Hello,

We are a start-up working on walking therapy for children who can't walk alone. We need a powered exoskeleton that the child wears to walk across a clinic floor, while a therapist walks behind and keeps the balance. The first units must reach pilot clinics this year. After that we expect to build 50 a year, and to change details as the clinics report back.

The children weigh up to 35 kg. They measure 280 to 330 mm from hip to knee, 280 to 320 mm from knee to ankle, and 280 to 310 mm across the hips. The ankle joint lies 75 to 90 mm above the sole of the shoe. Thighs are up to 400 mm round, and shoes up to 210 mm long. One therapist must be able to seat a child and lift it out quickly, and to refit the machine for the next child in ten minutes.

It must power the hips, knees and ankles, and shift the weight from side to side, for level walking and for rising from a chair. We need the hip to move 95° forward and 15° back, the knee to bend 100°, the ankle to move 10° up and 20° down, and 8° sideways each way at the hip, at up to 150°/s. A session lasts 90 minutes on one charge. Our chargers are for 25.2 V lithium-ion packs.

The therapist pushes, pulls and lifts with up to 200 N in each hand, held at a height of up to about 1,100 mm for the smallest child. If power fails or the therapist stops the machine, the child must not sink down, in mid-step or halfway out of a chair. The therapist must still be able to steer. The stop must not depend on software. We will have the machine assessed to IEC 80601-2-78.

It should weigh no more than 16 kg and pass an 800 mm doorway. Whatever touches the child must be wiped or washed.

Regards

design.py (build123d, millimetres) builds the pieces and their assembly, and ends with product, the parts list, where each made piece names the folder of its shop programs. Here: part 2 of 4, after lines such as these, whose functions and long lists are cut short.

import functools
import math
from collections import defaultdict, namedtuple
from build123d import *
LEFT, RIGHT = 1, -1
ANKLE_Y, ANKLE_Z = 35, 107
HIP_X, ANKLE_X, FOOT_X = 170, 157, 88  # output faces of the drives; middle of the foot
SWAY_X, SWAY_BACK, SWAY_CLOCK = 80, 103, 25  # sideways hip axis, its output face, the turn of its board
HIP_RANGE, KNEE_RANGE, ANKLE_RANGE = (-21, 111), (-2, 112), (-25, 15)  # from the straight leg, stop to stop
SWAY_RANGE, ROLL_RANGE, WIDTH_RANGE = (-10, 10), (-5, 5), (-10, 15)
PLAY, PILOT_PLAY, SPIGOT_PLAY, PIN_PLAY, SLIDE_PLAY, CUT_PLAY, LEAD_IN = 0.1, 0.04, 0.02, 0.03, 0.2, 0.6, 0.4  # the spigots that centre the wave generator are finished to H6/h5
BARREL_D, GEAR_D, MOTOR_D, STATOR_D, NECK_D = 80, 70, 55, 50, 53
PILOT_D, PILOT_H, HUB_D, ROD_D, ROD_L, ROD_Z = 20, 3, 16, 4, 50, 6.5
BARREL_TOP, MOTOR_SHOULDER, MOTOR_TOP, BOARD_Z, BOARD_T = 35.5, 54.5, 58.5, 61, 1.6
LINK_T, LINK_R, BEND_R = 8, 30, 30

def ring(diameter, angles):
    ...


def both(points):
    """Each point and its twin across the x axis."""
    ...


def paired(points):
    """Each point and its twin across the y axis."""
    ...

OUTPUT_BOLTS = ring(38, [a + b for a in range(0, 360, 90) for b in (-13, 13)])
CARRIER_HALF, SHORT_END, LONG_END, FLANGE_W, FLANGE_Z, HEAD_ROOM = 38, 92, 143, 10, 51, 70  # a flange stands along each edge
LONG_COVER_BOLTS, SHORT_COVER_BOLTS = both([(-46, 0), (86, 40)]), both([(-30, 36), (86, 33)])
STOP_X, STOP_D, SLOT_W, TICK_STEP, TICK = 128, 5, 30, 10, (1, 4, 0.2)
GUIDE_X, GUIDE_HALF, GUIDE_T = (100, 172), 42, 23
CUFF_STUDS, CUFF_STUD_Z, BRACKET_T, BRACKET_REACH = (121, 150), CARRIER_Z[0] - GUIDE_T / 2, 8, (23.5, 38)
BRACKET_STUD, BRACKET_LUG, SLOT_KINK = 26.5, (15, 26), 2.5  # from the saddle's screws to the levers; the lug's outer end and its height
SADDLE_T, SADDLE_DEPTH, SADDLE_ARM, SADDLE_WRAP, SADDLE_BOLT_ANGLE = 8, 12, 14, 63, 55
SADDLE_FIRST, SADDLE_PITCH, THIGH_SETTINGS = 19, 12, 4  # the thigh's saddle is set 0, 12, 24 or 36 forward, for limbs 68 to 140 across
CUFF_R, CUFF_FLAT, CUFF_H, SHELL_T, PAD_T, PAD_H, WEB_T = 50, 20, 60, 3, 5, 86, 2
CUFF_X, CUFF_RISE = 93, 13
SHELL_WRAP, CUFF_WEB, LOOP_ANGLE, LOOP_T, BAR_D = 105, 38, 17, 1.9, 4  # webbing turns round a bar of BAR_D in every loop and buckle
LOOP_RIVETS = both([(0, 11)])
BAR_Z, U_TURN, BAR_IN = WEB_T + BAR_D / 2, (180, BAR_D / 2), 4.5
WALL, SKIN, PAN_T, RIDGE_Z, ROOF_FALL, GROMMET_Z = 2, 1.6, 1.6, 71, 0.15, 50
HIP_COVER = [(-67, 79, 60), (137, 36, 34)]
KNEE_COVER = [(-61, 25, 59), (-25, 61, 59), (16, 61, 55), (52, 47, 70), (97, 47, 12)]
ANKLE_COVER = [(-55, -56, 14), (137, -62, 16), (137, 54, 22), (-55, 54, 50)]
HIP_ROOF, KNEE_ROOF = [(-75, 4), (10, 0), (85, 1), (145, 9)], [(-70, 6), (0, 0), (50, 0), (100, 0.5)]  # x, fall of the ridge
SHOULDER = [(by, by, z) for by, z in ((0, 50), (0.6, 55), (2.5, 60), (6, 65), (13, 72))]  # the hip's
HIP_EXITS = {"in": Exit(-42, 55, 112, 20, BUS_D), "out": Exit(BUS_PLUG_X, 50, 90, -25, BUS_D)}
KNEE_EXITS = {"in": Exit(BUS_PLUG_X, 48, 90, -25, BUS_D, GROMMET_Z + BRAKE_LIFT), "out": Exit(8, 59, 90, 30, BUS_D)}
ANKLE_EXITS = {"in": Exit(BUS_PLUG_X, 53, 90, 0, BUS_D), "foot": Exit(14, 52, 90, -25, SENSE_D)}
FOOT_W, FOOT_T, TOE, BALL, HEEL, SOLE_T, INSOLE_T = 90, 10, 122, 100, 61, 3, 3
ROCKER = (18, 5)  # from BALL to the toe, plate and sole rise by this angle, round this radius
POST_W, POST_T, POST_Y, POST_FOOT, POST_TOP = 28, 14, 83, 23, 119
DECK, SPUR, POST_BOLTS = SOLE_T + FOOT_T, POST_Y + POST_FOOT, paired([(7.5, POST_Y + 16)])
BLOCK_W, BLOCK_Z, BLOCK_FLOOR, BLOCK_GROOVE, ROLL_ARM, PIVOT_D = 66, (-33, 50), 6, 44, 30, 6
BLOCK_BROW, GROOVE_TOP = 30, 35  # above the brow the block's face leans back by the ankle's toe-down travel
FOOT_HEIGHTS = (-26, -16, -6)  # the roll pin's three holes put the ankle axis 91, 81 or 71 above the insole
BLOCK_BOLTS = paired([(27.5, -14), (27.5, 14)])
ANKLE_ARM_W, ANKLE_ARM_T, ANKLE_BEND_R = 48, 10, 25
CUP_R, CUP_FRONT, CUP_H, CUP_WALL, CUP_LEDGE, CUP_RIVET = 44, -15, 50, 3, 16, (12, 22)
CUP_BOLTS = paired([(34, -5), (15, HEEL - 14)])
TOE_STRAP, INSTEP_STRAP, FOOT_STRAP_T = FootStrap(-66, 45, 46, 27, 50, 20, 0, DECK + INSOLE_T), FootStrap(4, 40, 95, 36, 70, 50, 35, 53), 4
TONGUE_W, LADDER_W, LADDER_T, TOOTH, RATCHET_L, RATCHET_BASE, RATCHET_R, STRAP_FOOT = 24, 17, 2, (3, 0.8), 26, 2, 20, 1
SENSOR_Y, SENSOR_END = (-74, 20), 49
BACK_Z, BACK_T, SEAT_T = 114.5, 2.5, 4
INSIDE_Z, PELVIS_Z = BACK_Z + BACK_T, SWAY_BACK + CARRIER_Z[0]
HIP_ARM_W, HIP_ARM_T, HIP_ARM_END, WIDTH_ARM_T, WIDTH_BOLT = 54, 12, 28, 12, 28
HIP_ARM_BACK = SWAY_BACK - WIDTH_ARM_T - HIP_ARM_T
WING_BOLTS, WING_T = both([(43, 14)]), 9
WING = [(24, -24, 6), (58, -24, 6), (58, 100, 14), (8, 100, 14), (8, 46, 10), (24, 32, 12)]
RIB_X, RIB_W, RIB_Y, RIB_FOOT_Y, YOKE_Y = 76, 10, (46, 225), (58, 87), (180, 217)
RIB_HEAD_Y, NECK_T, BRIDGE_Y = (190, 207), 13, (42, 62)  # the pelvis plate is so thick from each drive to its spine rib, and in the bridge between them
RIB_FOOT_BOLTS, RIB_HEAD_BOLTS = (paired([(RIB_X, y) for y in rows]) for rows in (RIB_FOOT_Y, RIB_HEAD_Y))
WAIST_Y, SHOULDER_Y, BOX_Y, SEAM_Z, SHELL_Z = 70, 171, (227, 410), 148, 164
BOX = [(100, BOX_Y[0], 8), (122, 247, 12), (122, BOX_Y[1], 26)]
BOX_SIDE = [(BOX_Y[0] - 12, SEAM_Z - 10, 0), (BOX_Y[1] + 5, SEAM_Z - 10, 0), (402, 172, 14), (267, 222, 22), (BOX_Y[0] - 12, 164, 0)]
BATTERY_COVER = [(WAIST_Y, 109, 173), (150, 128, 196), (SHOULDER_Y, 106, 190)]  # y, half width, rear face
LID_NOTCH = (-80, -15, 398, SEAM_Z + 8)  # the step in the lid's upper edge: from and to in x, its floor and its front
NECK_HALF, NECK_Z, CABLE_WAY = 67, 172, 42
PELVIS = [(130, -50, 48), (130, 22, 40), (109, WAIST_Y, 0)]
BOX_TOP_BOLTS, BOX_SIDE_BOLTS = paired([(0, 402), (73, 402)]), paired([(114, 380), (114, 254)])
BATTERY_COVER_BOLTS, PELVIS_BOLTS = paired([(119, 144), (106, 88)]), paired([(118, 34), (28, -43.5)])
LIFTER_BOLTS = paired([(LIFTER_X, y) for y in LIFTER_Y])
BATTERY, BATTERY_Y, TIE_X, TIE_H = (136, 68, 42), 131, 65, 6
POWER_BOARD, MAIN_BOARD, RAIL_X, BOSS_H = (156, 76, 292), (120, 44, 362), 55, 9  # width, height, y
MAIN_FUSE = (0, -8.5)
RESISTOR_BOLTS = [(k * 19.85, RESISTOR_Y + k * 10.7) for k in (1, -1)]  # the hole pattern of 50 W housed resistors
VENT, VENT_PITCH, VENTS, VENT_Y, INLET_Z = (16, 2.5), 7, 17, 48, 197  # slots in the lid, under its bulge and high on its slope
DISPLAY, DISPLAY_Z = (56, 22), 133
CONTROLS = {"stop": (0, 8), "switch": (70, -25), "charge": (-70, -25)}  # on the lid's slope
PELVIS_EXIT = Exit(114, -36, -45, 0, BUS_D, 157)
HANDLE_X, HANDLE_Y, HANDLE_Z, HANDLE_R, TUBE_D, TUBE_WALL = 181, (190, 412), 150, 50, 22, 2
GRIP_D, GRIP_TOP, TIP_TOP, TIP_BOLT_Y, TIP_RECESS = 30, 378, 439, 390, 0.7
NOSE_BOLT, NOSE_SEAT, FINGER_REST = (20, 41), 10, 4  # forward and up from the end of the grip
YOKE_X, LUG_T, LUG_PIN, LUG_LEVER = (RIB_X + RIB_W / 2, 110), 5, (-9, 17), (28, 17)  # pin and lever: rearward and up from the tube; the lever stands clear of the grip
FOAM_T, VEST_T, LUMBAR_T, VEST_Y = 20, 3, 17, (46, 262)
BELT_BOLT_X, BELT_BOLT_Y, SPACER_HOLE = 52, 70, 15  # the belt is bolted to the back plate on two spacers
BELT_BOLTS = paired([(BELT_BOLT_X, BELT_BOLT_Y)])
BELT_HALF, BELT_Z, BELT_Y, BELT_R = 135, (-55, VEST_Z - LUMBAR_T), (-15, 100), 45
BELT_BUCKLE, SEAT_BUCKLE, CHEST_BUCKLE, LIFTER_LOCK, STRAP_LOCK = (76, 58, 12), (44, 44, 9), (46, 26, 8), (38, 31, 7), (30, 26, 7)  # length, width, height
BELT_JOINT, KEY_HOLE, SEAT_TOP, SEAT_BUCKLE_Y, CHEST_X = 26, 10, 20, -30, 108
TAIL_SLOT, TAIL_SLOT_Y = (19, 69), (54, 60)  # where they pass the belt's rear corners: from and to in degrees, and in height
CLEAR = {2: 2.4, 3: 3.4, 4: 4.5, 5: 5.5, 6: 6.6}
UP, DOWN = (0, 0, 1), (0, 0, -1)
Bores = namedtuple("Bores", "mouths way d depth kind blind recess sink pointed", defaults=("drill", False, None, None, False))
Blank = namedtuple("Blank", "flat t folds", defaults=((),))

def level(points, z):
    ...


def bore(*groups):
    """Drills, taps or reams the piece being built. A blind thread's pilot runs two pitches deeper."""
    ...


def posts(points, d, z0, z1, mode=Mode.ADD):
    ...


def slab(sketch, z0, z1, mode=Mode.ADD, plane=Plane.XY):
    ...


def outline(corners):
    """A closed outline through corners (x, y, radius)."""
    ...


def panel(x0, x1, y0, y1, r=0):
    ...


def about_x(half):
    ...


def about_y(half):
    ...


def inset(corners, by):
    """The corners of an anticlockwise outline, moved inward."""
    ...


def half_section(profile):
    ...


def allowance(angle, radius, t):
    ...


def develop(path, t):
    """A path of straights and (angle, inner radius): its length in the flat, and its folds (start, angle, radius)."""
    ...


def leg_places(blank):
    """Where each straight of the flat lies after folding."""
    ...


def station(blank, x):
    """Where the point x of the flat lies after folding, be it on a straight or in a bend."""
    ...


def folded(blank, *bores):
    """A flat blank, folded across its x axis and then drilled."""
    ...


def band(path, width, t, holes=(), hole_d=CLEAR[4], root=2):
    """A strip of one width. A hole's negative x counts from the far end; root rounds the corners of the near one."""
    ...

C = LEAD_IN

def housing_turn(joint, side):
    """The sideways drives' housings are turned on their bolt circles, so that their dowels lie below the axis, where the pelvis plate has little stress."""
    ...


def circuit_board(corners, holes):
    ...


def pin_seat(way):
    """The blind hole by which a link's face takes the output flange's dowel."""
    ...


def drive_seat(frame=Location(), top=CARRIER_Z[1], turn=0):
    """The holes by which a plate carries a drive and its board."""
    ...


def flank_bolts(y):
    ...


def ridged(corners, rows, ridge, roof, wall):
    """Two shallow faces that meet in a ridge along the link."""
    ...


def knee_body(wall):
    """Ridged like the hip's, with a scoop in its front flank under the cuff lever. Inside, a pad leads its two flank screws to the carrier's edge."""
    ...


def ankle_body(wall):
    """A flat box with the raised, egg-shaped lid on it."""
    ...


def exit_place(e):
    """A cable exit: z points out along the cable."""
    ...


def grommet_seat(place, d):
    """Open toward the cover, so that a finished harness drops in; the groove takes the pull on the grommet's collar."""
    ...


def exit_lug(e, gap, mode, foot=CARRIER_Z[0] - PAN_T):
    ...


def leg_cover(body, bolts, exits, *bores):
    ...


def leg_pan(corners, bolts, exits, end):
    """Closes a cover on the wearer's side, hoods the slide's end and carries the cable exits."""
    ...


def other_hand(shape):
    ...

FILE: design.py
@functools.cache
def make_hip_cover_left():
    return leg_cover(functools.partial(ridged, about_x(HIP_COVER), SHOULDER, RIDGE_Z, HIP_ROOF), LONG_COVER_BOLTS, HIP_EXITS)


def make_hip_cover_right():
    return other_hand(make_hip_cover_left())


@functools.cache
def make_knee_cover_right():
    return leg_cover(knee_body, SHORT_COVER_BOLTS, KNEE_EXITS, Bores(flank_bolts(-KNEE_COVER[-1][1]), (0, 1, 0), CLEAR[3], KNEE_COVER[-1][1] - CARRIER_HALF))


def make_knee_cover_left():
    return other_hand(make_knee_cover_right())


@functools.cache
def make_ankle_cover_right():
    return leg_cover(ankle_body, LONG_COVER_BOLTS, ANKLE_EXITS)


def make_ankle_cover_left():
    return other_hand(make_ankle_cover_right())


@functools.cache
def make_hip_pan_left():
    return leg_pan(about_x(HIP_COVER), LONG_COVER_BOLTS, HIP_EXITS, GUIDE_X[0] - 0.5)


def make_hip_pan_right():
    return other_hand(make_hip_pan_left())


@functools.cache
def make_knee_pan_right():
    return leg_pan(about_x(KNEE_COVER), SHORT_COVER_BOLTS, KNEE_EXITS, KNEE_COVER[-1][0])


def make_knee_pan_left():
    return other_hand(make_knee_pan_right())


@functools.cache
def make_ankle_pan_right():
    return leg_pan(ANKLE_COVER, LONG_COVER_BOLTS, ANKLE_EXITS, GUIDE_X[0] - 0.5)


def make_ankle_pan_left():
    return other_hand(make_ankle_pan_right())


# ================================================================ cuffs
LUG_HALF = CUFF_RISE - SADDLE_T / 2
SADDLE_BOLTS = (SADDLE_FIRST, SADDLE_FIRST - SADDLE_PITCH)
CUFF_BRACKET_BORES = [Bores([(0, LUG_HALF, z) for z in SADDLE_BOLTS], (0, -1, 0), 5, 2 * LUG_HALF, "tap")]
BRACKET_HALF, BRACKET_END = (CUFF_STUDS[1] - CUFF_STUDS[0]) / 2, BRACKET_REACH[1] + 10


def plain_cuff_bracket():
    """x outward, z forward: a plate with a lug for the saddle."""
    root = SADDLE_ARM / 2 + 1
    with BuildPart(mode=Mode.PRIVATE) as part:
        slab(outline(about_x([(1 - root, LUG_HALF, 2), (root + 3, LUG_HALF, 7.5), (root + 12, BRACKET_HALF + 9, 8), (BRACKET_END, BRACKET_HALF + 9, 3)])), 0, BRACKET_T)
        slab(panel(1 - root, BRACKET_LUG[0], -LUG_HALF, LUG_HALF, 2), BRACKET_T, BRACKET_LUG[1])
    return part.part


def make_cuff_bracket():
    """Its slots set the cuff's place, and open through a kink: with both levers flipped, the cuff is joggled inward off their studs,
    and the child is seated or lifted out from the front. 330 N from the limb give 80 MPa, and pull each lever with 1.3 kN."""
    (near, far), end = BRACKET_REACH, BRACKET_END
    slot = [(near - 3, -3, 2.9), (far + 1, -3, 3), (far + 5, -3 - SLOT_KINK, 3), (end + 1, -3 - SLOT_KINK, 0),
            (end + 1, 3 - SLOT_KINK, 0), (far + 7, 3 - SLOT_KINK, 3), (far + 3, 3, 3), (near - 3, 3, 2.9)]
    with BuildPart() as part:
        add(plain_cuff_bracket())
        for k in (1, -1):
            slab(outline([(x, k * BRACKET_HALF + y, r) for x, y, r in slot]), 0, BRACKET_T, Mode.SUBTRACT)
        slab(panel(near - 2, end - 4, -5, 4.5, 4), 0, BRACKET_T, Mode.SUBTRACT)
        bore(*CUFF_BRACKET_BORES)
    return part.part


def saddle_arm(across):
    """From the middle of a cuff to its saddle's screws, on a drive whose output face lies so far across."""
    return across + CUFF_STUD_Z - BRACKET_STUD - CUFF_X


def shell_bolts(radius):
    """The three screws between shell and saddle, seen along the limb: where each crosses that radius, and its way outward."""
    ways = [(k, *ring(2, [k * SADDLE_BOLT_ANGLE - 90])[0]) for k in (-1, 0, 1)]
    return [((k * CUFF_FLAT / 2 + radius * x, radius * y), (x, y)) for k, x, y in ways]


def saddle_blank(across, settings=1):
    """x outward, y rearward. Backs the shell as far round as the strap's pull acts: 100 MPa at 330 N. A row of holes in its arm sets it fore and aft."""
    arm, front = saddle_arm(across), -CUFF_R - SADDLE_DEPTH
    holes = [(arm, k * SADDLE_PITCH - CUFF_R - SADDLE_FIRST) for k in range(settings + 1)]
    inner, outer, nose, tail = arm - SADDLE_ARM / 2, arm + SADDLE_ARM / 2, holes[0][1] - SADDLE_ARM / 2, holes[-1][1] + SADDLE_ARM / 2
    (x0, y0), (x1, y1) = [(x + CUFF_FLAT / 2, y) for r in (CUFF_R - 2, CUFF_R + 7) for x, y in ring(2 * r, [SADDLE_WRAP - 90])]
    rear = [(outer, tail, 5), (inner, tail, 5), (inner, y1, 4)] if tail > y1 else [(outer, y1 - 14, 10)]
    with BuildSketch(mode=Mode.PRIVATE) as flat:
        add(outline([(-x0, y0, 0), (-x1, y1, 2), (-43, front, 52), (inner, front, 5), (inner, nose, 5), (outer, nose, 5), *rear, (x1, y1, 2), (x0, y0, 0)]))
        SlotCenterToCenter(CUFF_FLAT, 2 * CUFF_R, mode=Mode.SUBTRACT)
    return Blank(flat.sketch, SADDLE_T)


def saddle_bores(across, settings=1):
    arm = saddle_arm(across)
    return [Bores([(arm, k * SADDLE_PITCH - CUFF_R - SADDLE_FIRST, SADDLE_T) for k in range(settings + 1)], DOWN, CLEAR[5], SADDLE_T),
            *[Bores([(*at, SADDLE_T / 2)], (*out, 0), 4, 9 if at[0] > 1 else SADDLE_DEPTH + C, "tap", at[0] > 1) for at, out in shell_bolts(CUFF_R - C)]]


def make_thigh_saddle():
    return folded(saddle_blank(HIP_X, THIGH_SETTINGS), *saddle_bores(HIP_X, THIGH_SETTINGS))


def make_shank_saddle():
    return folded(saddle_blank(ANKLE_X), *saddle_bores(ANKLE_X))


def cuff_shell_blank():
    """Open behind, 110 wide; its wings spring out to 140. Two rivets at its inner side hold the strap's loop. Each wing's 165 N acts 9 beside a screw of the saddle: 16 MPa."""
    radius = CUFF_R - SHELL_T
    return band([3, (SHELL_WRAP, radius), CUFF_FLAT, (SHELL_WRAP, radius), 3], CUFF_H, SHELL_T)


def cuff_shell_bores():
    blank, radius = cuff_shell_blank(), CUFF_R - SHELL_T
    middle = blank.folds[1][0] - CUFF_FLAT / 2
    holes = [(-90, y, 4.2) for _, y in LOOP_RIVETS] + [(k * SADDLE_BOLT_ANGLE, 0, CLEAR[4]) for k in (-1, 0, 1)]
    mouths = [(station(blank, middle + (angle and math.copysign(CUFF_FLAT / 2 + allowance(angle, radius, SHELL_T), angle))) * Pos(0, y), d) for angle, y, d in holes]
    return [Bores([tuple(m.position)], tuple(m.z_axis.direction), d, SHELL_T + 0.5) for m, d in mouths]


def make_cuff_shell():
    return folded(cuff_shell_blank(), *cuff_shell_bores())


def cuff_pad_blank():
    turn = (180, CUFF_R - SHELL_T - PAD_T)
    return band([CUFF_FLAT / 2 - 1, turn, CUFF_FLAT, turn, CUFF_FLAT / 2 - 1], PAD_H, PAD_T)


def make_cuff_pad():
    return folded(cuff_pad_blank())


def thigh_pad_blank():
    """Drawn in on the empty robot: one end laps inside the other, and lets out to a girth of 440."""
    radius, lap = CUFF_R - SHELL_T - PAD_T, PAD_T + 0.4
    return band([CUFF_FLAT - 1, (180, radius), CUFF_FLAT, (180, radius - lap / 2), CUFF_FLAT, (180, radius - lap), 2], PAD_H, PAD_T)


def make_thigh_pad():
    return folded(thigh_pad_blank())


# sewn to the shell's outer wing, round the back of the limb, through the loop, and back again
RETURN_R = CUFF_R + WEB_T + BAR_D
STRAP_START = SADDLE_WRAP + 5
CUFF_WRAP = [3, (180 - STRAP_START, CUFF_R), CUFF_FLAT, (90 - LOOP_ANGLE, CUFF_R), 2, (-180, BAR_D / 2), 2, (LOOP_ANGLE - 90, RETURN_R)]


def cuff_strap_blank():
    """Its free end shuts on itself with hook-and-loop tape, over 190 as drawn and over 50 at a girth of 440."""
    return band([*CUFF_WRAP, CUFF_FLAT, (-100, RETURN_R), 3], CUFF_WEB, WEB_T)


def make_cuff_strap():
    return folded(cuff_strap_blank())


UNDONE_WRAP, DROOP = [3, (SHELL_WRAP - STRAP_START, CUFF_R), 18, (-SHELL_WRAP, 6), 120], (46, 140, 3)  # the last bend lies aslant: slant, angle, radius


def outer_tail_blank():
    """The same straight length of webbing as the other cuff straps."""
    return cuff_strap_blank()._replace(folds=develop(UNDONE_WRAP, WEB_T)[1])


def make_outer_tail():
    blank, x, (slant, angle, radius), far = outer_tail_blank(), develop(UNDONE_WRAP, WEB_T)[0], DROOP, 600
    line, bend, arc = Pos(x, 0) * Rot(0, 0, slant), Blank(None, WEB_T, [(0, -angle, radius)]), allowance(angle, radius, WEB_T)
    root, lean, half = leg_places(blank)[-1] * line, math.tan(math.radians(slant)), CUFF_WEB / 2 / math.cos(math.radians(slant))
    near, free = (blank.flat & line * panel(a, b, -far, far) for a, b in ((-far, 0), (arc, far)))
    with BuildPart() as part:
        add(folded(blank._replace(flat=near)))
        loft([root * station(bend, u) * (Plane.YZ * panel(-u * lean - half, half - u * lean, 0, WEB_T)) for u in (arc * k / 8 for k in range(9))])
        slab(free, 0, WEB_T, plane=Plane(root * leg_places(bend)[1] * line.inverse()))
    return part.part


# ================================================================ foot
def output_arm(first, second, width, t, radius):
    """A bar with one bend and a round head for an output flange."""
    length, folds = develop([first, (90, radius), second], t)
    with BuildSketch(mode=Mode.PRIVATE) as flat:
        Circle(LINK_R)
        add(panel(0, length, -width / 2, width / 2, 6))
        fillet([v for v in flat.vertices() if 0 < v.X < LINK_R], 12)
    return Blank(flat.sketch, t, folds)


def output_bores(t):
    return [Bores([(0, 0, 0)], UP, PILOT_D, t, "ream"), Bores(level(OUTPUT_BOLTS, 0), UP, CLEAR[4], t), pin_seat(UP)]


ANKLE_ARM_BACK = POST_Y + POST_T + CUT_PLAY
ANKLE_ARM_BORES = [*output_bores(ANKLE_ARM_T), Bores([(ANKLE_ARM_BACK + ANKLE_ARM_T, y, ANKLE_X - FOOT_X + x) for x, y in BLOCK_BOLTS], (-1, 0, 0), CLEAR[5], ANKLE_ARM_T)]


def ankle_arm_blank():
    """Twisted by 105 N m behind the heel as the foot rolls off: 105 MPa. Its window lies past the screws that take that twist"""
    arm = output_arm(ANKLE_ARM_BACK - ANKLE_BEND_R, ANKLE_X - ANKLE_ARM_T - ANKLE_BEND_R - FOOT_X + BLOCK_W / 2, ANKLE_ARM_W, ANKLE_ARM_T, ANKLE_BEND_R)
    middle = arm.flat.bounding_box().max.X - BLOCK_W / 2
    return arm._replace(flat=arm.flat - panel(middle - 15, middle + 20, -14, 14, 8))


def make_ankle_arm():
    return folded(ankle_arm_blank(), *ANKLE_ARM_BORES)


BLOCK_T = BLOCK_FLOOR + ANKLE_ARM_BACK - POST_Y
HEEL_BLOCK_BORES = [Bores(level(BLOCK_BOLTS, BLOCK_T), DOWN, 5, 12, "tap", True), Bores([(0, z, BLOCK_FLOOR) for z in FOOT_HEIGHTS], DOWN, PIVOT_D + PIN_PLAY, BLOCK_FLOOR, "ream"),
                    Bores(level(paired([(BLOCK_BOLTS[0][0], z) for z in (-26, -4.5, 4.5, 26)]), BLOCK_T), DOWN, 7.5, 17, blind=True)]  # the last save weight


def make_heel_block():
    """The heel post's pin rolls in one of three holes in its groove, and a screw through the slot above that hole clamps the post.
    At the toe-down stop its face stays 57 behind the shank's axis, outside the heel lining's 56."""
    rise = BLOCK_Z[1] - BLOCK_BROW
    with BuildPart() as part:
        slab(panel(-BLOCK_W / 2, BLOCK_W / 2, *BLOCK_Z, 5), 0, BLOCK_T)
        slab(panel(-BLOCK_GROOVE / 2, BLOCK_GROOVE / 2, 2 * BLOCK_Z[0], GROOVE_TOP, 5.5), BLOCK_FLOOR, BLOCK_T, Mode.SUBTRACT)
        slab(panel(2.5 - BLOCK_W / 2, BLOCK_W / 2 - 2.5, GROOVE_TOP + 2, BLOCK_Z[1] - 2, 4), BLOCK_T - 10, BLOCK_T, Mode.SUBTRACT)
        slab(outline([(BLOCK_BROW, 0, 0), (BLOCK_Z[1], 0, 0), (BLOCK_Z[1], rise * math.tan(math.radians(-ANKLE_RANGE[0])), 0)]), -BLOCK_W, BLOCK_W, Mode.SUBTRACT, Plane.YZ)
        with BuildSketch():
            with Locations(*[(0, z + ROLL_ARM) for z in FOOT_HEIGHTS]):
                RectangleRounded(2 * ROLL_ARM * math.sin(math.radians(ROLL_RANGE[1])) + 6, CLEAR[6], 3)
        extrude(amount=BLOCK_FLOOR, mode=Mode.SUBTRACT)
        bore(*HEEL_BLOCK_BORES)
    return part.part


PIVOT_Z = ANKLE_Z + FOOT_HEIGHTS[0]
HEEL_POST_BORES = [Bores([(POST_Y, PIVOT_Z, 0)], (1, 0, 0), PIVOT_D, PIVOT_D, "ream", True, pointed=True), Bores([(POST_Y, PIVOT_Z + ROLL_ARM, 0)], (1, 0, 0), 6, POST_T, "tap"),
                   Bores([(y, DECK, x) for x, y in POST_BOLTS], (0, 1, 0), 6, 12, "tap", True)]


def make_heel_post():
    """x rearward, y up. It bears 99 N m as the foot rolls off: 108 MPa."""
    rear = POST_Y + POST_T
    with BuildPart() as part:
        slab(outline([(POST_Y, DECK, 0), (SPUR, DECK, 0), (SPUR, DECK + 16, 8), (rear, DECK + 28, 16), (rear, POST_TOP, 3), (POST_Y, POST_TOP, 1)]), -POST_W / 2, POST_W / 2)
        bore(*HEEL_POST_BORES)
    return part.part


FOOT = [(-TOE, FOOT_W / 2, 37), (36, FOOT_W / 2, 26), (HEEL + 3, 23, 20), (SPUR, 19, 5)]
FOOT_POCKETS = [[(3 - BALL, 3), (TOE_STRAP.y - 4, 3), (TOE_STRAP.y - 4, 41), (3 - BALL, 39)], [(TOE_STRAP.y + 4, 3), (CUP_FRONT, 3), (CUP_FRONT, 39), (TOE_STRAP.y + 4, 41)],
                [(CUP_FRONT + 4, 3), (38, 5), (38, 22), (20, 30), (CUP_FRONT + 4, 28)]]
FOOTPLATE_BORES = [Bores([(y, x, FOOT_T) for x, y in CUP_BOLTS], DOWN, 4, FOOT_T, "tap"), Bores([(y, x, FOOT_T) for x, y in POST_BOLTS], DOWN, CLEAR[6], FOOT_T, recess=(11, 4)),
                   *[Bores([(s.y, k * FOOT_W / 2, FOOT_T / 2) for s in (TOE_STRAP, INSTEP_STRAP)], (0, -k, 0), 4, 10.5, "tap", True) for k in (1, -1)]]


def level_footplate():
    """x from the ankle rearward, z downward. The standing face is whole; the pockets open toward the sole"""
    with BuildPart(mode=Mode.PRIVATE) as part:
        slab(outline(about_x(FOOT)), 0, FOOT_T)
        for corners in FOOT_POCKETS:
            for k in (1, -1):
                slab(outline([(x, k * y, 5.5) for x, y in corners[::k]]), 2, FOOT_T, Mode.SUBTRACT)
        bore(*FOOTPLATE_BORES)
    return part.part


def make_footplate():
    """125 MPa before the post. Its nose ends under the toes of the largest shoe, and is cut away below as a rocker; it comes off by two screws through the sole."""
    with BuildPart() as part:
        add(level_footplate())
        slab(outline([(-BALL, FOOT_T, 0), (-TOE, FOOT_T, 0), (-TOE, FOOT_T - (TOE - BALL) * math.tan(math.radians(ROCKER[0])), 0)]), -FOOT_W, FOOT_W, Mode.SUBTRACT, Plane.XZ)
    return part.part


def sole_blank():
    """x forward. It covers the whole plate and follows its rocker, so that the foot rolls off on rubber, about the ball, with 52 N m at the ankle"""
    arc, start = allowance(*ROCKER, SOLE_T), BALL - ROCKER[1] * math.tan(math.radians(ROCKER[0] / 2))
    tread = Rot(0, 0, 180) * outline(about_x(FOOT))
    heel, toe = (tread & panel(a, b, -FOOT_W, FOOT_W) for a, b in ((-2 * SPUR, start), (start, 2 * TOE)))
    half = max(v.Y for v in toe.vertices())
    with BuildSketch(mode=Mode.PRIVATE) as flat:
        add([heel, panel(start, start + arc, -half, half), Pos(arc, 0) * toe])
        with Locations(*[(-y, x) for x, y in POST_BOLTS]):
            Circle(5.75, mode=Mode.SUBTRACT)
    return Blank(flat.sketch, SOLE_T, [(start, *ROCKER)])


def make_sole():
    return folded(sole_blank())


def insole_blank():
    heel = CUP_R - CUP_LEDGE - 1
    return Blank(outline(about_x([(1 - TOE, FOOT_W / 2 - 1, 36), (CUP_FRONT - 1, FOOT_W / 2 - 1, 3), (CUP_FRONT - 1, heel, 1), (HEEL - CUP_LEDGE - 1, heel, heel - 1)])), INSOLE_T)


def make_insole():
    return folded(insole_blank())


def make_heel_cup():
    cup = lambda by, front: outline([(by - CUP_R, front, 0), (CUP_R - by, front, 0), (CUP_R - by, HEEL - by, CUP_R - by - 1), (by - CUP_R, HEEL - by, CUP_R - by - 1)])
    with BuildPart() as part:
        slab(cup(0, CUP_FRONT), 0, CUP_H)
        slab(cup(CUP_WALL, CUP_FRONT), INSOLE_T, CUP_H, Mode.SUBTRACT)
        slab(cup(CUP_LEDGE, CUP_FRONT), 0, INSOLE_T, Mode.SUBTRACT)
        slab(outline([(CUP_FRONT, 0, 0), (POST_Y - 2, 0, 0), (POST_Y - 2, CUP_H, 0), (CUP_FRONT, CUP_H - 12, 32)]), -CUP_R, CUP_R, Mode.INTERSECT, Plane.YZ)
        slab(panel(-3, 3, 0, HEEL), 0, 6, Mode.SUBTRACT)  # way for the sensor's lead
        bore(Bores(level(CUP_BOLTS, INSOLE_T), DOWN, CLEAR[4], INSOLE_T, sink=9), Bores([(-CUP_R, *CUP_RIVET)], (1, 0, 0), 4.2, 2 * CUP_R))
    return part.part


def heel_lining_blank():
    """Riveted into the heel cup at both sides."""
    straight, turn = 16, (90, CUP_R - CUP_WALL - 1 - WEB_T)
    edge = straight - (HEEL - CUP_R + 1 - CUP_RIVET[0])
    return band([straight, turn, 2, turn, straight], 25, WEB_T, [(edge, 0), (-edge, 0)], 4.2)


def make_heel_lining():
    return folded(heel_lining_blank())


LADDER_LIFT, LADDER_R, LADDER_RUN = LADDER_T + RATCHET_BASE, 6, RATCHET_L + 2


def strap_crown(s):
    """The length of a foot strap's level top, and the height at which its ladder leaves the upright."""
    slope, turn = math.radians(s.slope), RATCHET_R + LADDER_LIFT - LADDER_R
    return (FOOT_W - s.radius - LADDER_R - turn * math.sin(slope) - LADDER_RUN * math.cos(slope),
            s.height - RATCHET_R + turn * math.cos(slope) - LADDER_RUN * math.sin(slope))


def tongue_blank(s):
    """Takes a foot strap's pull: screwed to one side of the footplate, it arches over the foot and ends under the ratchet buckle.
    Where it leans, its root tapers to a round about the screw, and so stays off the floor"""
    path = [s.height - s.radius - STRAP_FOOT, (-90, s.radius), strap_crown(s)[0], (-s.slope, RATCHET_R), RATCHET_L]
    (length, folds), screw, half, lean = develop(path, LADDER_T), SOLE_T + FOOT_T / 2 - STRAP_FOOT, TONGUE_W / 2, math.radians(s.lean)
    holes, apex = [(screw, 0), (length - RATCHET_L / 2, 0)], screw - screw / math.cos(lean)
    if not lean:
        return band(path, TONGUE_W, LADDER_T, holes, root=half - 1)
    tapered = outline([(apex, 0, screw), *about_x([(apex + half * math.tan(lean), half, screw), (length, half, 2)])])
    return pierced(tapered, LADDER_T, CLEAR[4], holes)._replace(folds=folds)


def foot_strap_blank(s):
    """The padding under a tongue."""
    path = [s.height - s.radius - s.pad, (-90, s.radius - FOOT_STRAP_T), strap_crown(s)[0], (-s.slope, RATCHET_R - FOOT_STRAP_T), RATCHET_L - 2]
    return band(path, s.width, FOOT_STRAP_T, [(2 - RATCHET_L / 2, 0)], 9)


def make_toe_tongue():
    return folded(tongue_blank(TOE_STRAP))


def make_instep_tongue():
    return folded(tongue_blank(INSTEP_STRAP))


def make_toe_strap():
    return folded(foot_strap_blank(TOE_STRAP))


def make_instep_strap():
    return folded(foot_strap_blank(INSTEP_STRAP))


def make_ladder(s):
    """The toothed strap: screwed to the footplate's other side, it runs up through the buckle, and its spare end lies over the tongue."""
    (top, knee), (pitch, deep) = strap_crown(s), TOOTH
    path = [knee - STRAP_FOOT, (s.slope - 90, LADDER_R), LADDER_RUN, (-s.slope, RATCHET_R + LADDER_LIFT), top, (-s.lap, s.radius + LADDER_T), 4]
    blank = band(path, LADDER_W, LADDER_T, [(SOLE_T + FOOT_T / 2 - STRAP_FOOT, 0)], root=LADDER_W / 2 - 1)
    first = blank.folds[1][0] - RATCHET_L / 2 - 4 * pitch
    notch = Plane.XZ * outline([(0, LADDER_T - deep, 0), (0, LADDER_T + 0.2, 0), (0.4 - pitch, LADDER_T + 0.2, 0)])
    notches = [station(blank, first + k * pitch) * notch.face() for k in range(int((develop(path, LADDER_T)[0] - first) / pitch))]
    with BuildPart() as part:
        add(folded(blank))
        extrude(notches, LADDER_W, both=True, mode=Mode.SUBTRACT)
    return part.part


def make_foot_sensor():
    """A film with a force cell under heel and toe"""
    with BuildPart() as part:
        posts([(0, y) for y in SENSOR_Y], 24, 0, 0.5)
        slab(panel(-2.5, 2.5, SENSOR_Y[0], SENSOR_END), 0, 0.5)
        slab(panel(-2.5, 2.5, HEEL - CUP_LEDGE, SENSOR_END), 0, INSOLE_T)
    return part.part


# ================================================================ pelvis
HIP_ARM_BORES = [*output_bores(HIP_ARM_T), Bores(level(WING_BOLTS, 0), UP, 5, HIP_ARM_T, "tap")]


def hip_arm_blank():
    """It has a window and tapers past the first screw, which takes most of its twist"""
    half = HIP_ARM_W / 2
    arm = output_arm(HIP_ARM_BACK - BEND_R, HIP_X - HIP_ARM_T - BEND_R - HIP_ARM_END, HIP_ARM_W, HIP_ARM_T, BEND_R)
    end = arm.flat.bounding_box().max.X
    middle = end + HIP_ARM_END - SWAY_X + sum(WIDTH_RANGE) / 2
    taper = outline(about_x([(-2 * LINK_R, 2 * half, 0), (end - 60, 2 * half, 0), (end, half - 16, 6)]))
    return arm._replace(flat=(arm.flat & taper) - panel(middle - 7, middle + 7, -12, 12, 6.5))


def make_hip_arm():
    """Twisted by 81 N m behind the hip at every step: 62 MPa, or 90 at the end of the milled slot when it is set widest (120 at the drive's peak)."""
    with BuildPart() as part:
        add(folded(hip_arm_blank(), *HIP_ARM_BORES))
        for k in (1, -1):
            near, far = (HIP_X - SWAY_X + k * WIDTH_BOLT + w for w in WIDTH_RANGE)
            slab(panel(-CLEAR[6] / 2, CLEAR[6] / 2, near - 3, far + 3, 3), HIP_ARM_BACK, HIP_ARM_BACK + HIP_ARM_T, Mode.SUBTRACT, Plane.YZ)
    return part.part


WIDTH_ARM_BORES = [Bores(level(OUTPUT_BOLTS, WIDTH_ARM_T), DOWN, CLEAR[4], WIDTH_ARM_T, recess=(7.5, 4.5)),
                   Bores(level(paired([(WIDTH_BOLT, 0)]), WIDTH_ARM_T), DOWN, 6, WIDTH_ARM_T, "tap"), pin_seat(UP)]


def make_width_arm():
    """On the sideways drive's flange; the hip arm slides between its lips"""
    span = (-37, 37)
    with BuildPart() as part:
        slab(panel(*span, -LINK_R, LINK_R, 4), 0, WIDTH_ARM_T + 5)
        slab(panel(*span, -(HIP_ARM_W + CUT_PLAY) / 2, (HIP_ARM_W + CUT_PLAY) / 2), WIDTH_ARM_T, WIDTH_ARM_T + 5, Mode.SUBTRACT)
        posts([(0, 0)], PILOT_D, 0, WIDTH_ARM_T, Mode.SUBTRACT)
        for x, y in both(paired([(26, 15.5)])):
            slab(panel(x - 7.5, x + 7.5, y - 7, y + 7, 4), 0, WIDTH_ARM_T, Mode.SUBTRACT)
        bore(*WIDTH_ARM_BORES)
    return part.part


@functools.cache
def make_pelvis_wing_right():
    """Steadies the pelvis from the side, with 26 MPa in its neck under a push of 200 N."""
    with BuildPart() as part:
        slab(outline(WING), 0, WING_T)
        with BuildPart() as keeper:
            slab(panel(12, 56, 54, 98, 9), -28, 0)
            fillet(keeper.edges().group_by(Axis.Z)[0], 6)
        slab(panel(0, 70, 60, 92), -22, 0, Mode.SUBTRACT)
        for x, y in ((14, 53), (35, 53), (14, 74), (35, 74)):  # cells under the pad
            slab(panel(x, x + 19, y, y + 19, 5), WALL, WING_T, Mode.SUBTRACT)
        slab(outline([(HIP_ARM_BACK - BEND_R, 0, 0), (HIP_ARM_BACK, 0, 0), (HIP_ARM_BACK, 6, 0)]), -LINK_R, LINK_R, Mode.SUBTRACT, Plane.XZ)  # clears the hip arm's bend
        posts(WING_BOLTS, CLEAR[5], 0, WING_T, Mode.SUBTRACT)
    return part.part


def make_pelvis_wing_left():
    return other_hand(make_pelvis_wing_right())


def wing_pad_blank():
    return Blank(panel(-25, 25, -25, 25, 12), PAD_T)


def make_wing_pad():
    return folded(wing_pad_blank())


def sway_frame(side):
    """A sideways drive, in the frame of the back, whose x points to the wearer's right."""
    return Pos(-side * SWAY_X, 0, SWAY_BACK) * Rot(0, 0, 90 - side * SWAY_CLOCK)


NECK_BOLT = (-RIB_X, RIB_FOOT_Y[0])

PELVIS_PLATE_BORES = [*[g for side in (LEFT, RIGHT) for g in drive_seat(sway_frame(side), LINK_T, housing_turn("Sway", side))],
                      Bores(level([at for at in RIB_FOOT_BOLTS if at != NECK_BOLT], LINK_T), DOWN, 5, LINK_T, "tap"), Bores(level([NECK_BOLT], NECK_T), DOWN, 5, NECK_T, "tap")]
RIB_H = PELVIS_Z - INSIDE_Z
SPINE_RIB_BORES = [Bores([(y, 0, RIB_H) for y in RIB_FOOT_Y], DOWN, CLEAR[5], RIB_H), Bores([(BATTERY_Y, 0, RIB_H)], DOWN, 4, 8, "tap", True),
                   Bores([(y, 0, 0) for y in RIB_HEAD_Y], UP, 5, 11, "tap", True), Bores([(y, RIB_W / 2, RIB_H / 2) for y in YOKE_Y], (0, -1, 0), CLEAR[6], RIB_W)]


def make_pelvis_plate():
    """Carries both sideways drives. Two flanges lead each drive's 81 N m round its board's relay to the spine rib, and the bridge leads half of it on to the other rib:
    70 MPa, 100 in the bridge and 155 at a screw hole"""
    inner, outer, top, (low, high) = SWAY_X - CARRIER_HALF, SWAY_X + CARRIER_HALF, RIB_FOOT_Y[1] + 6, BRIDGE_Y
    plate = outline(about_y([(22, low, 14), (inner, -8, 0), (inner, -CARRIER_HALF, 28), (outer, -CARRIER_HALF, 36), (outer, 18, 30), (96, 50, 20), (83, top, 6), (54, top, 6), (48, 74.5, 6),
                             (25.5, 74.5, 4), (24, high, 5)]))
    neck = [(0, -8, 0), (outer + 1, -8, 0), (outer + 1, 78, 0), (70, 78, 6), (32, high, 10), (0, high, 0)]
    relays = ([(58, 22, 0), (88, 28, 0), (81.5, 44, 10), (81, 62, 5), (68, 68, 3), (55, 62, 3), (61, 44, 10)],  # the boards are alike, so the left one's relay lies inboard
              [(-80, 28, 0), (-52, 13, 0), (-34, 50, 3), (-50, 57.5, 3), (-58, 42, 6), (-68, 40, 6)])
    with BuildPart() as part:
        slab(plate, 0, LINK_T)
        for k in (1, -1):
            slab(plate & outline([(k * x, y, r) for x, y, r in neck[::k]]), LINK_T, NECK_T)
        for corners in relays:
            slab(outline(corners), LINK_T, NECK_T, Mode.SUBTRACT)
        posts(paired([(SWAY_X, 0)]), HEAD_ROOM - 1, LINK_T, NECK_T, Mode.SUBTRACT)
        posts(paired([(SWAY_X, 0)]), MOTOR_D, 0, LINK_T, Mode.SUBTRACT)
        bore(*PELVIS_PLATE_BORES)
    return part.part


def make_spine_rib():
    """x up the back. Leads a handle's force and the child's weight down to the pelvis plate: 190 MPa"""
    with BuildPart() as part:
        slab(panel(*RIB_Y, -RIB_W / 2, RIB_W / 2, 2), 0, RIB_H)
        bore(*SPINE_RIB_BORES)
    return part.part


# ================================================================ back
def back_plate_blank():
    shoulders = [(half, y, 4) for y, half, _ in BATTERY_COVER[1:]]
    with BuildSketch(mode=Mode.PRIVATE) as flat:
        add(outline(about_y([*PELVIS, *shoulders, (YOKE_X[1], SHOULDER_Y + 4, 0), (YOKE_X[1], BOX_Y[0] + 9, 4), *BOX[1:]])))
        for points, d in ((paired([(SWAY_X, 0)]), BARREL_D + 2), (RIB_FOOT_BOLTS + RIB_HEAD_BOLTS, CLEAR[5]), (BELT_BOLTS, CLEAR[6]), (RESISTOR_BOLTS, CLEAR[3]),
                          (BOX_TOP_BOLTS + LIFTER_BOLTS + BOX_SIDE_BOLTS + BATTERY_COVER_BOLTS + PELVIS_BOLTS, CLEAR[4])):
            with Locations(*points):
                Circle(d / 2, mode=Mode.SUBTRACT)
        for y0, y1, half in ((50, 92, 38), (170, 222, 66)):  # windows behind the pad; the plate is whole between the battery and the child
            add(panel(-half, half, y0, y1, 10), mode=Mode.SUBTRACT)
    return Blank(flat.sketch, BACK_T)


def make_back_plate():
    return folded(back_plate_blank())


def board_holes(board):
    return paired([(RAIL_X, k * (board[1] / 2 - 5)) for k in (1, -1)])


def board_corners(board):
    return about_y([(board[0] / 2, -board[1] / 2, 3), (board[0] / 2, board[1] / 2, 3)])


def make_power_board():
    with BuildPart() as part:
        add(circuit_board(board_corners(POWER_BOARD), board_holes(POWER_BOARD)))
        posts([MAIN_FUSE], 2.4, 0, BOARD_T, Mode.SUBTRACT)  # for the fuse holder's peg
    return part.part


def make_main_board():
    return circuit_board(board_corners(MAIN_BOARD), board_holes(MAIN_BOARD))


RAIL_BOSSES = [(x, y + board[2]) for board in (POWER_BOARD, MAIN_BOARD) for x, y in board_holes(board)]


def make_box_frame():
    """The front ring of the back box, with two rails for the boards."""
    with BuildPart() as part:
        slab(outline(about_y(BOX)), INSIDE_Z, SEAM_Z)
        chamfer(part.edges().group_by(Axis.Z)[-1], 0.6)
        slab(outline(inset(about_y(BOX), WALL)), INSIDE_Z, SEAM_Z, Mode.SUBTRACT)
        for x in (RAIL_X, -RAIL_X):
            slab(panel(x - 6, x + 6, BOX_Y[0] + 1, BOX_Y[1] - 1), INSIDE_Z, INSIDE_Z + 3)
        posts(RAIL_BOSSES, 8, INSIDE_Z, INSIDE_Z + BOSS_H)
        posts(RAIL_BOSSES, 4, INSIDE_Z + 2, INSIDE_Z + BOSS_H, Mode.SUBTRACT)
        posts(BOX_TOP_BOLTS, 13, INSIDE_Z, INSIDE_Z + 8)
        posts(BOX_TOP_BOLTS, 5, INSIDE_Z, INSIDE_Z + 8, Mode.SUBTRACT)
        posts(LIFTER_BOLTS, 18, INSIDE_Z, INSIDE_Z + 7)
        posts(LIFTER_BOLTS, 5, INSIDE_Z, INSIDE_Z + 7, Mode.SUBTRACT)
        posts(BOX_SIDE_BOLTS, 13, INSIDE_Z, SEAM_Z)
        posts(BOX_SIDE_BOLTS, CLEAR[4], INSIDE_Z, SEAM_Z, Mode.SUBTRACT)
        slab(panel(-CABLE_WAY, CABLE_WAY, BOX_Y[0] - 1, BOX_Y[0] + 5), INSIDE_Z + 4, SEAM_Z, Mode.SUBTRACT)
        with Locations((0, BOX_Y[1], DISPLAY_Z)):
            Box(DISPLAY[0] + 0.6, 2, DISPLAY[1] + 0.6, mode=Mode.SUBTRACT)
            Box(DISPLAY[0] - 10, 8, DISPLAY[1] - 8, mode=Mode.SUBTRACT)
    return part.part


def lid_slope():
    """The lid's rear face, which the therapist sees; z points out of it."""
    (y1, z1, _), (y0, z0, _) = BOX_SIDE[2:4]
    return Plane((0, (y0 + y1) / 2, (z0 + z1) / 2), (1, 0, 0), (0, z0 - z1, y1 - y0)).location


def lid_body(wall):
    with BuildPart(mode=Mode.PRIVATE) as part:
        slab(outline(inset(about_y(BOX), wall)), SEAM_Z - wall, 240)
        slab(outline(inset(BOX_SIDE, wall)), -130, 130, Mode.INTERSECT, Plane.YZ)
        x0, x1, floor, front = LID_NOTCH
        slab(panel(x0 - wall, x1 + wall, floor - wall, BOX_Y[1] + 10, 3 + wall), front - wall, 240, Mode.SUBTRACT)
    return part.part


def make_box_lid():
    with BuildPart() as part:
        add(lid_body(0))
        add(lid_body(WALL), mode=Mode.SUBTRACT)
        posts(BOX_SIDE_BOLTS, 13, SEAM_Z, SEAM_Z + 10)
        posts(BOX_SIDE_BOLTS, 5, SEAM_Z, SEAM_Z + 8, Mode.SUBTRACT)
        slab(panel(-CABLE_WAY, CABLE_WAY, BOX_Y[0] - 1, BOX_Y[0] + 5), SEAM_Z, NECK_Z - SKIN / 2, Mode.SUBTRACT)
        for name, d in (("stop", 16.2), ("charge", 8.2)):  # IEC 60947-5-1 panel hole of 16; M8 socket
            with Locations(lid_slope() * Pos(*CONTROLS[name])):
                Cylinder(d / 2, 10, mode=Mode.SUBTRACT)
        with Locations(lid_slope() * Pos(*CONTROLS["switch"])):
            Box(19.2, 12.9, 10, mode=Mode.SUBTRACT)
        for row in (lid_slope() * Pos(0, VENT_Y, -2 * WALL), Pos(0, BOX[1][1] + 10, INLET_Z) * Rot(90, 0, 0)):
            with BuildSketch(Plane(row)):
                with GridLocations(VENT_PITCH, 0, VENTS, 1):
                    SlotOverall(*VENT, rotation=90)
            extrude(amount=30, mode=Mode.SUBTRACT)
        for y in (-12, 10):  # guards beside the rocker
            slab(panel(-13, 13, y, y + WALL), -1, 7, plane=Plane(lid_slope() * Pos(*CONTROLS["switch"])))
    return part.part


def facets(y, half, rear, wall):
    """A section of the battery cover across the back, with its rear corners cut off."""
    corners = about_y([(half, INSIDE_Z - 2 * wall, 0), (half, rear - 44, 3), (half - 7, rear - 12, 3), (half - 26, rear, 3)])
    return Plane.XZ.offset(-y) * outline(inset(corners, wall))


def make_battery_cover():
    waist, widest, shoulder = BATTERY_COVER
    with BuildPart() as part:
        loft([facets(*row, 0) for row in BATTERY_COVER], ruled=True)
        extrude(facets(SHOULDER_Y, NECK_HALF, NECK_Z, 0), BOX_Y[0] - SHOULDER_Y - 0.4, dir=(0, 1, 0))
        loft([facets(*row, SKIN) for row in (waist, widest, (shoulder[0] - SKIN, shoulder[1] + 1, shoulder[2]))], ruled=True, mode=Mode.SUBTRACT)
        extrude(facets(SHOULDER_Y - 5, NECK_HALF, NECK_Z, SKIN), BOX_Y[0] - SHOULDER_Y + 5, dir=(0, 1, 0), mode=Mode.SUBTRACT)
        for x in (RIB_X, -RIB_X):
            slab(panel(x - RIB_W / 2 - CUT_PLAY, x + RIB_W / 2 + CUT_PLAY, *RIB_Y), INSIDE_Z, PELVIS_Z + CUT_PLAY, Mode.SUBTRACT)
        posts(BATTERY_COVER_BOLTS, 13, INSIDE_Z, INSIDE_Z + 8)
        posts(BATTERY_COVER_BOLTS, 5, INSIDE_Z, INSIDE_Z + 8, Mode.SUBTRACT)
    return part.part


def pelvis_exit(side):
    e = PELVIS_EXIT
    return e if side == RIGHT else e._replace(x=-e.x, heading=180 - e.heading)


def pelvis_tub(z0, z1, floor):
    """The wall round the sideways drives, open toward the battery cover."""
    with BuildPart(mode=Mode.PRIVATE) as part:
        slab(outline(about_y(PELVIS)), z0, z1)
        if floor:
            chamfer([e for e in part.edges().group_by(Axis.Z)[-1] if e.center().Y < WAIST_Y - 1], 2)
        slab(outline(inset(about_y(PELVIS), SKIN)), z0, z1 - floor, Mode.SUBTRACT)
        slab(panel(SKIN - PELVIS[-1][0], PELVIS[-1][0] - SKIN, WAIST_Y - 5, WAIST_Y), z0, z1 - floor, Mode.SUBTRACT)
        slab(panel(-150, 150, WAIST_Y - 0.4, WAIST_Y + 1), z0, z1, Mode.SUBTRACT)
    return part.part


def make_pelvis_shell():
    with BuildPart() as part:
        add(pelvis_tub(INSIDE_Z, SHELL_Z, 0))
        posts(PELVIS_BOLTS, 11, INSIDE_Z, SHELL_Z)
        posts(PELVIS_BOLTS, 5, INSIDE_Z, INSIDE_Z + 8, Mode.SUBTRACT)
        posts(PELVIS_BOLTS, 5, SHELL_Z - 8, SHELL_Z, Mode.SUBTRACT)
        for e in (pelvis_exit(LEFT), pelvis_exit(RIGHT)):
            exit_lug(e, 0, Mode.ADD, e.z - 10)
            grommet_seat(exit_place(e), e.d)
    return part.part


def make_pelvis_lid():
    top = BATTERY_COVER[0][2]
    with BuildPart() as part:
        add(pelvis_tub(SHELL_Z, top, SKIN))
        posts(PELVIS_BOLTS, 11, SHELL_Z, top - SKIN)
        bore(Bores(level(PELVIS_BOLTS, top), DOWN, CLEAR[4], top - SHELL_Z, recess=(8.2, top - SHELL_Z - SEAT_T)))
    return part.part


def make_battery_cradle():
    """A cage that shuts the pack in against the back plate"""
    x, y, z = BATTERY[0] / 2 + 0.3, BATTERY[1] / 2 + 0.3, BATTERY[2]
    with BuildPart() as part:
        slab(panel(-x - WALL, x + WALL, -y - WALL, y + WALL, 2), 0, z + WALL)
        slab(panel(-RIB_X - 6, RIB_X + 6, -12, 12, 6), RIB_H, RIB_H + SEAT_T)
        slab(panel(-x, x, -y, y), 0, z, Mode.SUBTRACT)
        slab(panel(14 - x, x - 14, -2 * y, 2 * y), 0, z - 8, Mode.SUBTRACT)
        slab(panel(10 - x, x - 10, 8 - y, y - 8, 8), 0, z + WALL, Mode.SUBTRACT)
        for at in (TIE_X, -TIE_X):  # bridges for cable ties
            slab(panel(at - 2.5, at + 2.5, -5, 5), z + WALL, z + TIE_H)
            slab(panel(at - 2.5, at + 2.5, -2.5, 2.5), z + WALL, z + TIE_H - WALL, Mode.SUBTRACT)
        posts(paired([(RIB_X, 0)]), CLEAR[4], RIB_H, RIB_H + SEAT_T, Mode.SUBTRACT)
    return part.part


# ================================================================ handles
YOKE_L = YOKE_X[1] - YOKE_X[0]
HANDLE_YOKE_BORES = [*[Bores([(HANDLE_Y[0] + LUG_LEVER[1], HANDLE_Z + LUG_LEVER[0], z)], way, 5, 13, "tap", True) for z, way in ((YOKE_L, DOWN), (0, UP))],
                     Bores([(y, INSIDE_Z + RIB_H / 2, YOKE_L) for y in YOKE_Y], DOWN, 6, YOKE_L, "tap"),
                     Bores([(HANDLE_Y[0] + LUG_PIN[1], HANDLE_Z + LUG_PIN[0], YOKE_L)], DOWN, STOP_D, YOKE_L, "ream"),
                     Bores(level([(206.5, HANDLE_Z + 8), (205.5, HANDLE_Z + 18)], YOKE_L), DOWN, 8.5, YOKE_L)]  # the last save weight, under the lug


def make_handle_yoke():
    """x up the back, y rearward, z across. Two screws hold it to the spine rib. The handle plugs into its bore and on to a pin, which takes its 47 N m;
    a cam lever clamps the handle's lug to its end. Opened, the lever points outward behind the grip, and can be spun there."""
    with BuildPart() as part:
        slab(outline([(SHOULDER_Y + 2, INSIDE_Z, 2), (BOX_Y[0] - 2, INSIDE_Z, 2), (BOX_Y[0] - 2, PELVIS_Z - 4, 8), (214, HANDLE_Z - 2, 12), (214, HANDLE_Z + 35, 6),
                      (201, HANDLE_Z + 35, 6), (195, HANDLE_Z + 17, 8), (SHOULDER_Y + 2, HANDLE_Z + 15, 16)]), 0, YOKE_L)
        posts([(HANDLE_Y[0], HANDLE_Z)], TUBE_D + PLAY, 0, YOKE_L, Mode.SUBTRACT)
        slab(panel(186, 211, INSIDE_Z + 2, INSIDE_Z + 18, 7.5), 0, YOKE_L, Mode.SUBTRACT)
        bore(*HANDLE_YOKE_BORES)
    return part.part


def handle_sweep(inner, outer, start, top):
    """A tube that runs outward along x from start, and bends up along y."""
    with BuildPart() as part:
        with BuildLine() as path:
            if start < HANDLE_X - HANDLE_R:
                Line((start, 0), (HANDLE_X - HANDLE_R, 0))
            CenterArc((HANDLE_X - HANDLE_R, HANDLE_R), HANDLE_R, -90, 90)
            Line((HANDLE_X, HANDLE_R), (HANDLE_X, top - HANDLE_Y[0]))
        with BuildSketch(Plane.YZ.offset(start)):
            Circle(outer / 2)
            Circle(inner / 2, mode=Mode.SUBTRACT)
        sweep(path=path.wire())
    return part.part


HANDLE_TUBE_BORES = [Bores([(HANDLE_X, TIP_BOLT_Y - HANDLE_Y[0], TUBE_D / 2)], DOWN, CLEAR[4], TUBE_D)]


def make_handle_tube():
    with BuildPart() as part:
        add(handle_sweep(TUBE_D - 2 * TUBE_WALL, TUBE_D, YOKE_X[0], HANDLE_Y[1]))
        bore(*HANDLE_TUBE_BORES)
    return part.part


def make_handle_grip():
    return handle_sweep(TUBE_D, GRIP_D, HANDLE_X - HANDLE_R, GRIP_TOP)


def handle_lug_blank():
    """x rearward, y up; it is turned over for the other handle."""
    x, y = LUG_LEVER
    with BuildSketch(mode=Mode.PRIVATE) as flat:
        add(outline([(-17, -17, 16), (10, -17, 16), (x + 17, y + 9, 9), (-17, y + 9, 8)]))
        Circle(TUBE_D / 2 + PLAY, mode=Mode.SUBTRACT)
        with Locations(LUG_LEVER):
            Circle(CLEAR[5] / 2, mode=Mode.SUBTRACT)
    return Blank(flat.sketch, LUG_T)


HANDLE_LUG_BORES = [Bores(level([LUG_PIN], LUG_T), DOWN, STOP_D + PIN_PLAY, LUG_T, "ream")]


def make_handle_lug():
    return folded(handle_lug_blank(), *HANDLE_LUG_BORES)


TIP_NUTS = [Plane((0, 2.5 - GRIP_D / 2, TIP_BOLT_Y - GRIP_TOP), UP, (0, -1, 0)), Plane((NOSE_SEAT - 3.5, *NOSE_BOLT), UP, (1, 0, 0))]


def make_handle_tip():
    """z up the handle from the end of the grip. A socket with a finger rest and a hollow cross head that points forward.
    It is slit in front, and the screw in its nose draws it tight on the tube."""
    high, head, bolt = TIP_TOP - GRIP_TOP, 26, TIP_BOLT_Y - GRIP_TOP
    across = Location((0, 0, high - head / 2 - 1), (80, 0, 0))
    with BuildPart() as part:
        revolve(half_section([(0, 0), (GRIP_D, 0, 1), (GRIP_D, 24), (head - 1, 42), (head - 1, high - head / 2), (0, high - head / 2)]), Axis.Z)
        with Locations((0, GRIP_D / 2 + FINGER_REST - 10, bolt)):
            Sphere(10)
        with BuildPart() as cross:
            with Locations(across):
                Cylinder(head / 2 + 1, 62)
            fillet(cross.edges().filter_by(GeomType.CIRCLE), 11)
        with BuildPart(mode=Mode.SUBTRACT) as hollow:
            with Locations(across * Pos(0, 0, 8)):
                Cylinder(head / 2 + 1 - WALL, 42)
            fillet(hollow.edges().filter_by(GeomType.CIRCLE), 9)
        posts([(0, 0)], TUBE_D + 0.2, 0, HANDLE_Y[1] - GRIP_TOP + 0.5, Mode.SUBTRACT)
        posts([(0, 0)], TUBE_D - 2 * TUBE_WALL, 0, high - head / 2, Mode.SUBTRACT)
        slab(panel(-0.4, 0.4, 0, 40), 0, high + 5, Mode.SUBTRACT)
        bore(Bores([(0, GRIP_D / 2 + FINGER_REST, bolt)], (0, -1, 0), CLEAR[4], GRIP_D + FINGER_REST, recess=(8.2, TIP_RECESS + FINGER_REST)),
             Bores([(-GRIP_D / 2, *NOSE_BOLT)], (1, 0, 0), CLEAR[4], GRIP_D, recess=(8.2, GRIP_D / 2 - NOSE_SEAT)))
        for nut in TIP_NUTS:
            with BuildSketch(nut):
                RegularPolygon(3.65, 6, major_radius=False)
            extrude(amount=8, mode=Mode.SUBTRACT)
    return part.part


# ================================================================ vest
def pierced(shape, t, d=SPACER_HOLE, holes=BELT_BOLTS):
    """A layer that the belt's bolts, or a key, pass."""
    with BuildSketch(mode=Mode.PRIVATE) as flat:
        add(shape)
        with Locations(*holes):
            Circle(d / 2, mode=Mode.SUBTRACT)
    return Blank(flat.sketch, t)


def belt_plate_blank():
    return pierced(panel(-BELT_BOLT_X - 14, BELT_BOLT_X + 14, BELT_BOLT_Y - 14, BELT_BOLT_Y + 14, 10), 2, CLEAR[6])


def make_belt_plate():
    return folded(belt_plate_blank())


def belt_pad_blank():
    return pierced(panel(-BELT_BOLT_X - 22, BELT_BOLT_X + 22, BELT_BOLT_Y - 24, BELT_BOLT_Y + 24, 16), 8)


def make_belt_pad():
    return folded(belt_pad_blank())


def back_pad_blank():
    return pierced(panel(-100, 100, *VEST_Y, 24), FOAM_T)


def make_back_pad():
    return folded(back_pad_blank())


def vest_back_blank():
    return pierced(outline(about_y([(128, VEST_Y[0], 20), (128, 105, 30), (104, 160, 60), (104, VEST_Y[1], 26)])), VEST_T)


def make_vest_back():
    return folded(vest_back_blank())


def lumbar_pad_blank():
    return pierced(panel(-85, 85, VEST_Y[0], 115, 18), LUMBAR_T)


def make_lumbar_pad():
    return folded(lumbar_pad_blank())


BELT_FLAT, BELT_SIDE = BELT_HALF - BELT_R - PAD_T, BELT_Z[1] - BELT_Z[0] - 2 * (BELT_R + PAD_T)
BELT_PATH = [BELT_FLAT + BELT_JOINT - 1, (90, BELT_R), BELT_SIDE, (90, BELT_R), 2 * BELT_FLAT, (90, BELT_R), BELT_SIDE, (90, BELT_R), BELT_FLAT - BELT_JOINT - 1]
BELT_MIDDLE = develop(BELT_PATH, PAD_T)[1][2][0] - BELT_FLAT
BELT_SLOT_Y = sorted(sum(BELT_Y) / 2 - y for y in TAIL_SLOT_Y)
KEY_ROUND = BELT_FLAT + allowance(math.degrees(math.asin((SWAY_X + WIDTH_BOLT - BELT_FLAT) / (BELT_R + PAD_T / 2))), BELT_R, PAD_T)
KEY_HOLES = [(BELT_MIDDLE + x, y) for x, y in paired([(SWAY_X - WIDTH_BOLT, sum(BELT_Y) / 2), (KEY_ROUND, sum(BELT_Y) / 2)])]


def waist_belt_blank():
    """Its ends lap or part as the two straps are drawn through the buckle. Four holes let a key reach the screws that set the pelvis width"""
    belt = band(BELT_PATH, BELT_Y[1] - BELT_Y[0], PAD_T, [(BELT_MIDDLE + x, sum(BELT_Y) / 2 - y) for x, y in BELT_BOLTS], CLEAR[6])
    with BuildSketch(mode=Mode.PRIVATE) as flat:
        add(belt.flat)
        with Locations(*KEY_HOLES):
            Circle(KEY_HOLE / 2, mode=Mode.SUBTRACT)
        for k in (1, -1):
            add(panel(*sorted(BELT_MIDDLE + k * (BELT_FLAT + allowance(a, BELT_R, PAD_T)) for a in TAIL_SLOT), *BELT_SLOT_Y), mode=Mode.SUBTRACT)
    return belt._replace(flat=flat.sketch)


def make_waist_belt():
    blank = waist_belt_blank()
    mouths = [station(blank, x) * Pos(0, y, -1) for x, y in KEY_HOLES[2:]]
    with BuildPart() as part:
        add(folded(blank, *[Bores([tuple(m.position)], tuple(m.z_axis.direction), KEY_HOLE, PAD_T + 2) for m in mouths]))
        for k, angle in zip((1, -1), TAIL_SLOT):
            start = station(blank, BELT_MIDDLE + k * (BELT_FLAT + allowance(angle, BELT_R, PAD_T)))
            hinge = Axis((0, 0, PAD_T + BELT_R), (0, -1, 0)).located(start)
            revolve(start * (Plane.YZ * panel(*BELT_SLOT_Y, -1, PAD_T + 1)), hinge, TAIL_SLOT[1] - TAIL_SLOT[0], mode=Mode.SUBTRACT)
    return part.part


def bar_x(buckle):
    return buckle[0] / 2 - BAR_IN


def belt_strap_blank():
    """Sewn to the belt's side, round its corner, through the buckle and back: the two set a girth of 550 to 800."""
    front, radius = BELT_FLAT - bar_x(BELT_BUCKLE), BELT_R + PAD_T
    return band([BELT_SIDE, (-90, radius), front, U_TURN, front, (40, radius + WEB_T + BAR_D), 4], 50, WEB_T)


def make_belt_strap():
    return folded(belt_strap_blank())


def seat_flap_blank():
    return pierced(panel(-80, 80, -92, 40, 34), VEST_T, KEY_HOLE, paired([(SWAY_X - WIDTH_BOLT, 0)]))


def make_seat_flap():
    return folded(seat_flap_blank())


def seat_strap_blank():
    """From the flap, between the legs, to its own buckle under the belt, where its length is set."""
    span, drop, rear, front = BELT_Z[1] - BELT_Z[0] - PAD_T - VEST_T, 55, 40, 20
    rise = SEAT_BUCKLE_Y - bar_x(SEAT_BUCKLE) - (SEAT_TOP - drop - rear + front)
    return band([drop, (90, rear), span - rear - front - WEB_T, (90, front), rise, (-180, BAR_D / 2), rise, (-90, front + WEB_T + BAR_D), 55], 38, WEB_T)


def seat_tab_blank():
    return band([24, U_TURN, 22], 38, WEB_T)


def make_seat_tab():
    return folded(seat_tab_blank())


def make_seat_strap():
    return folded(seat_strap_blank())
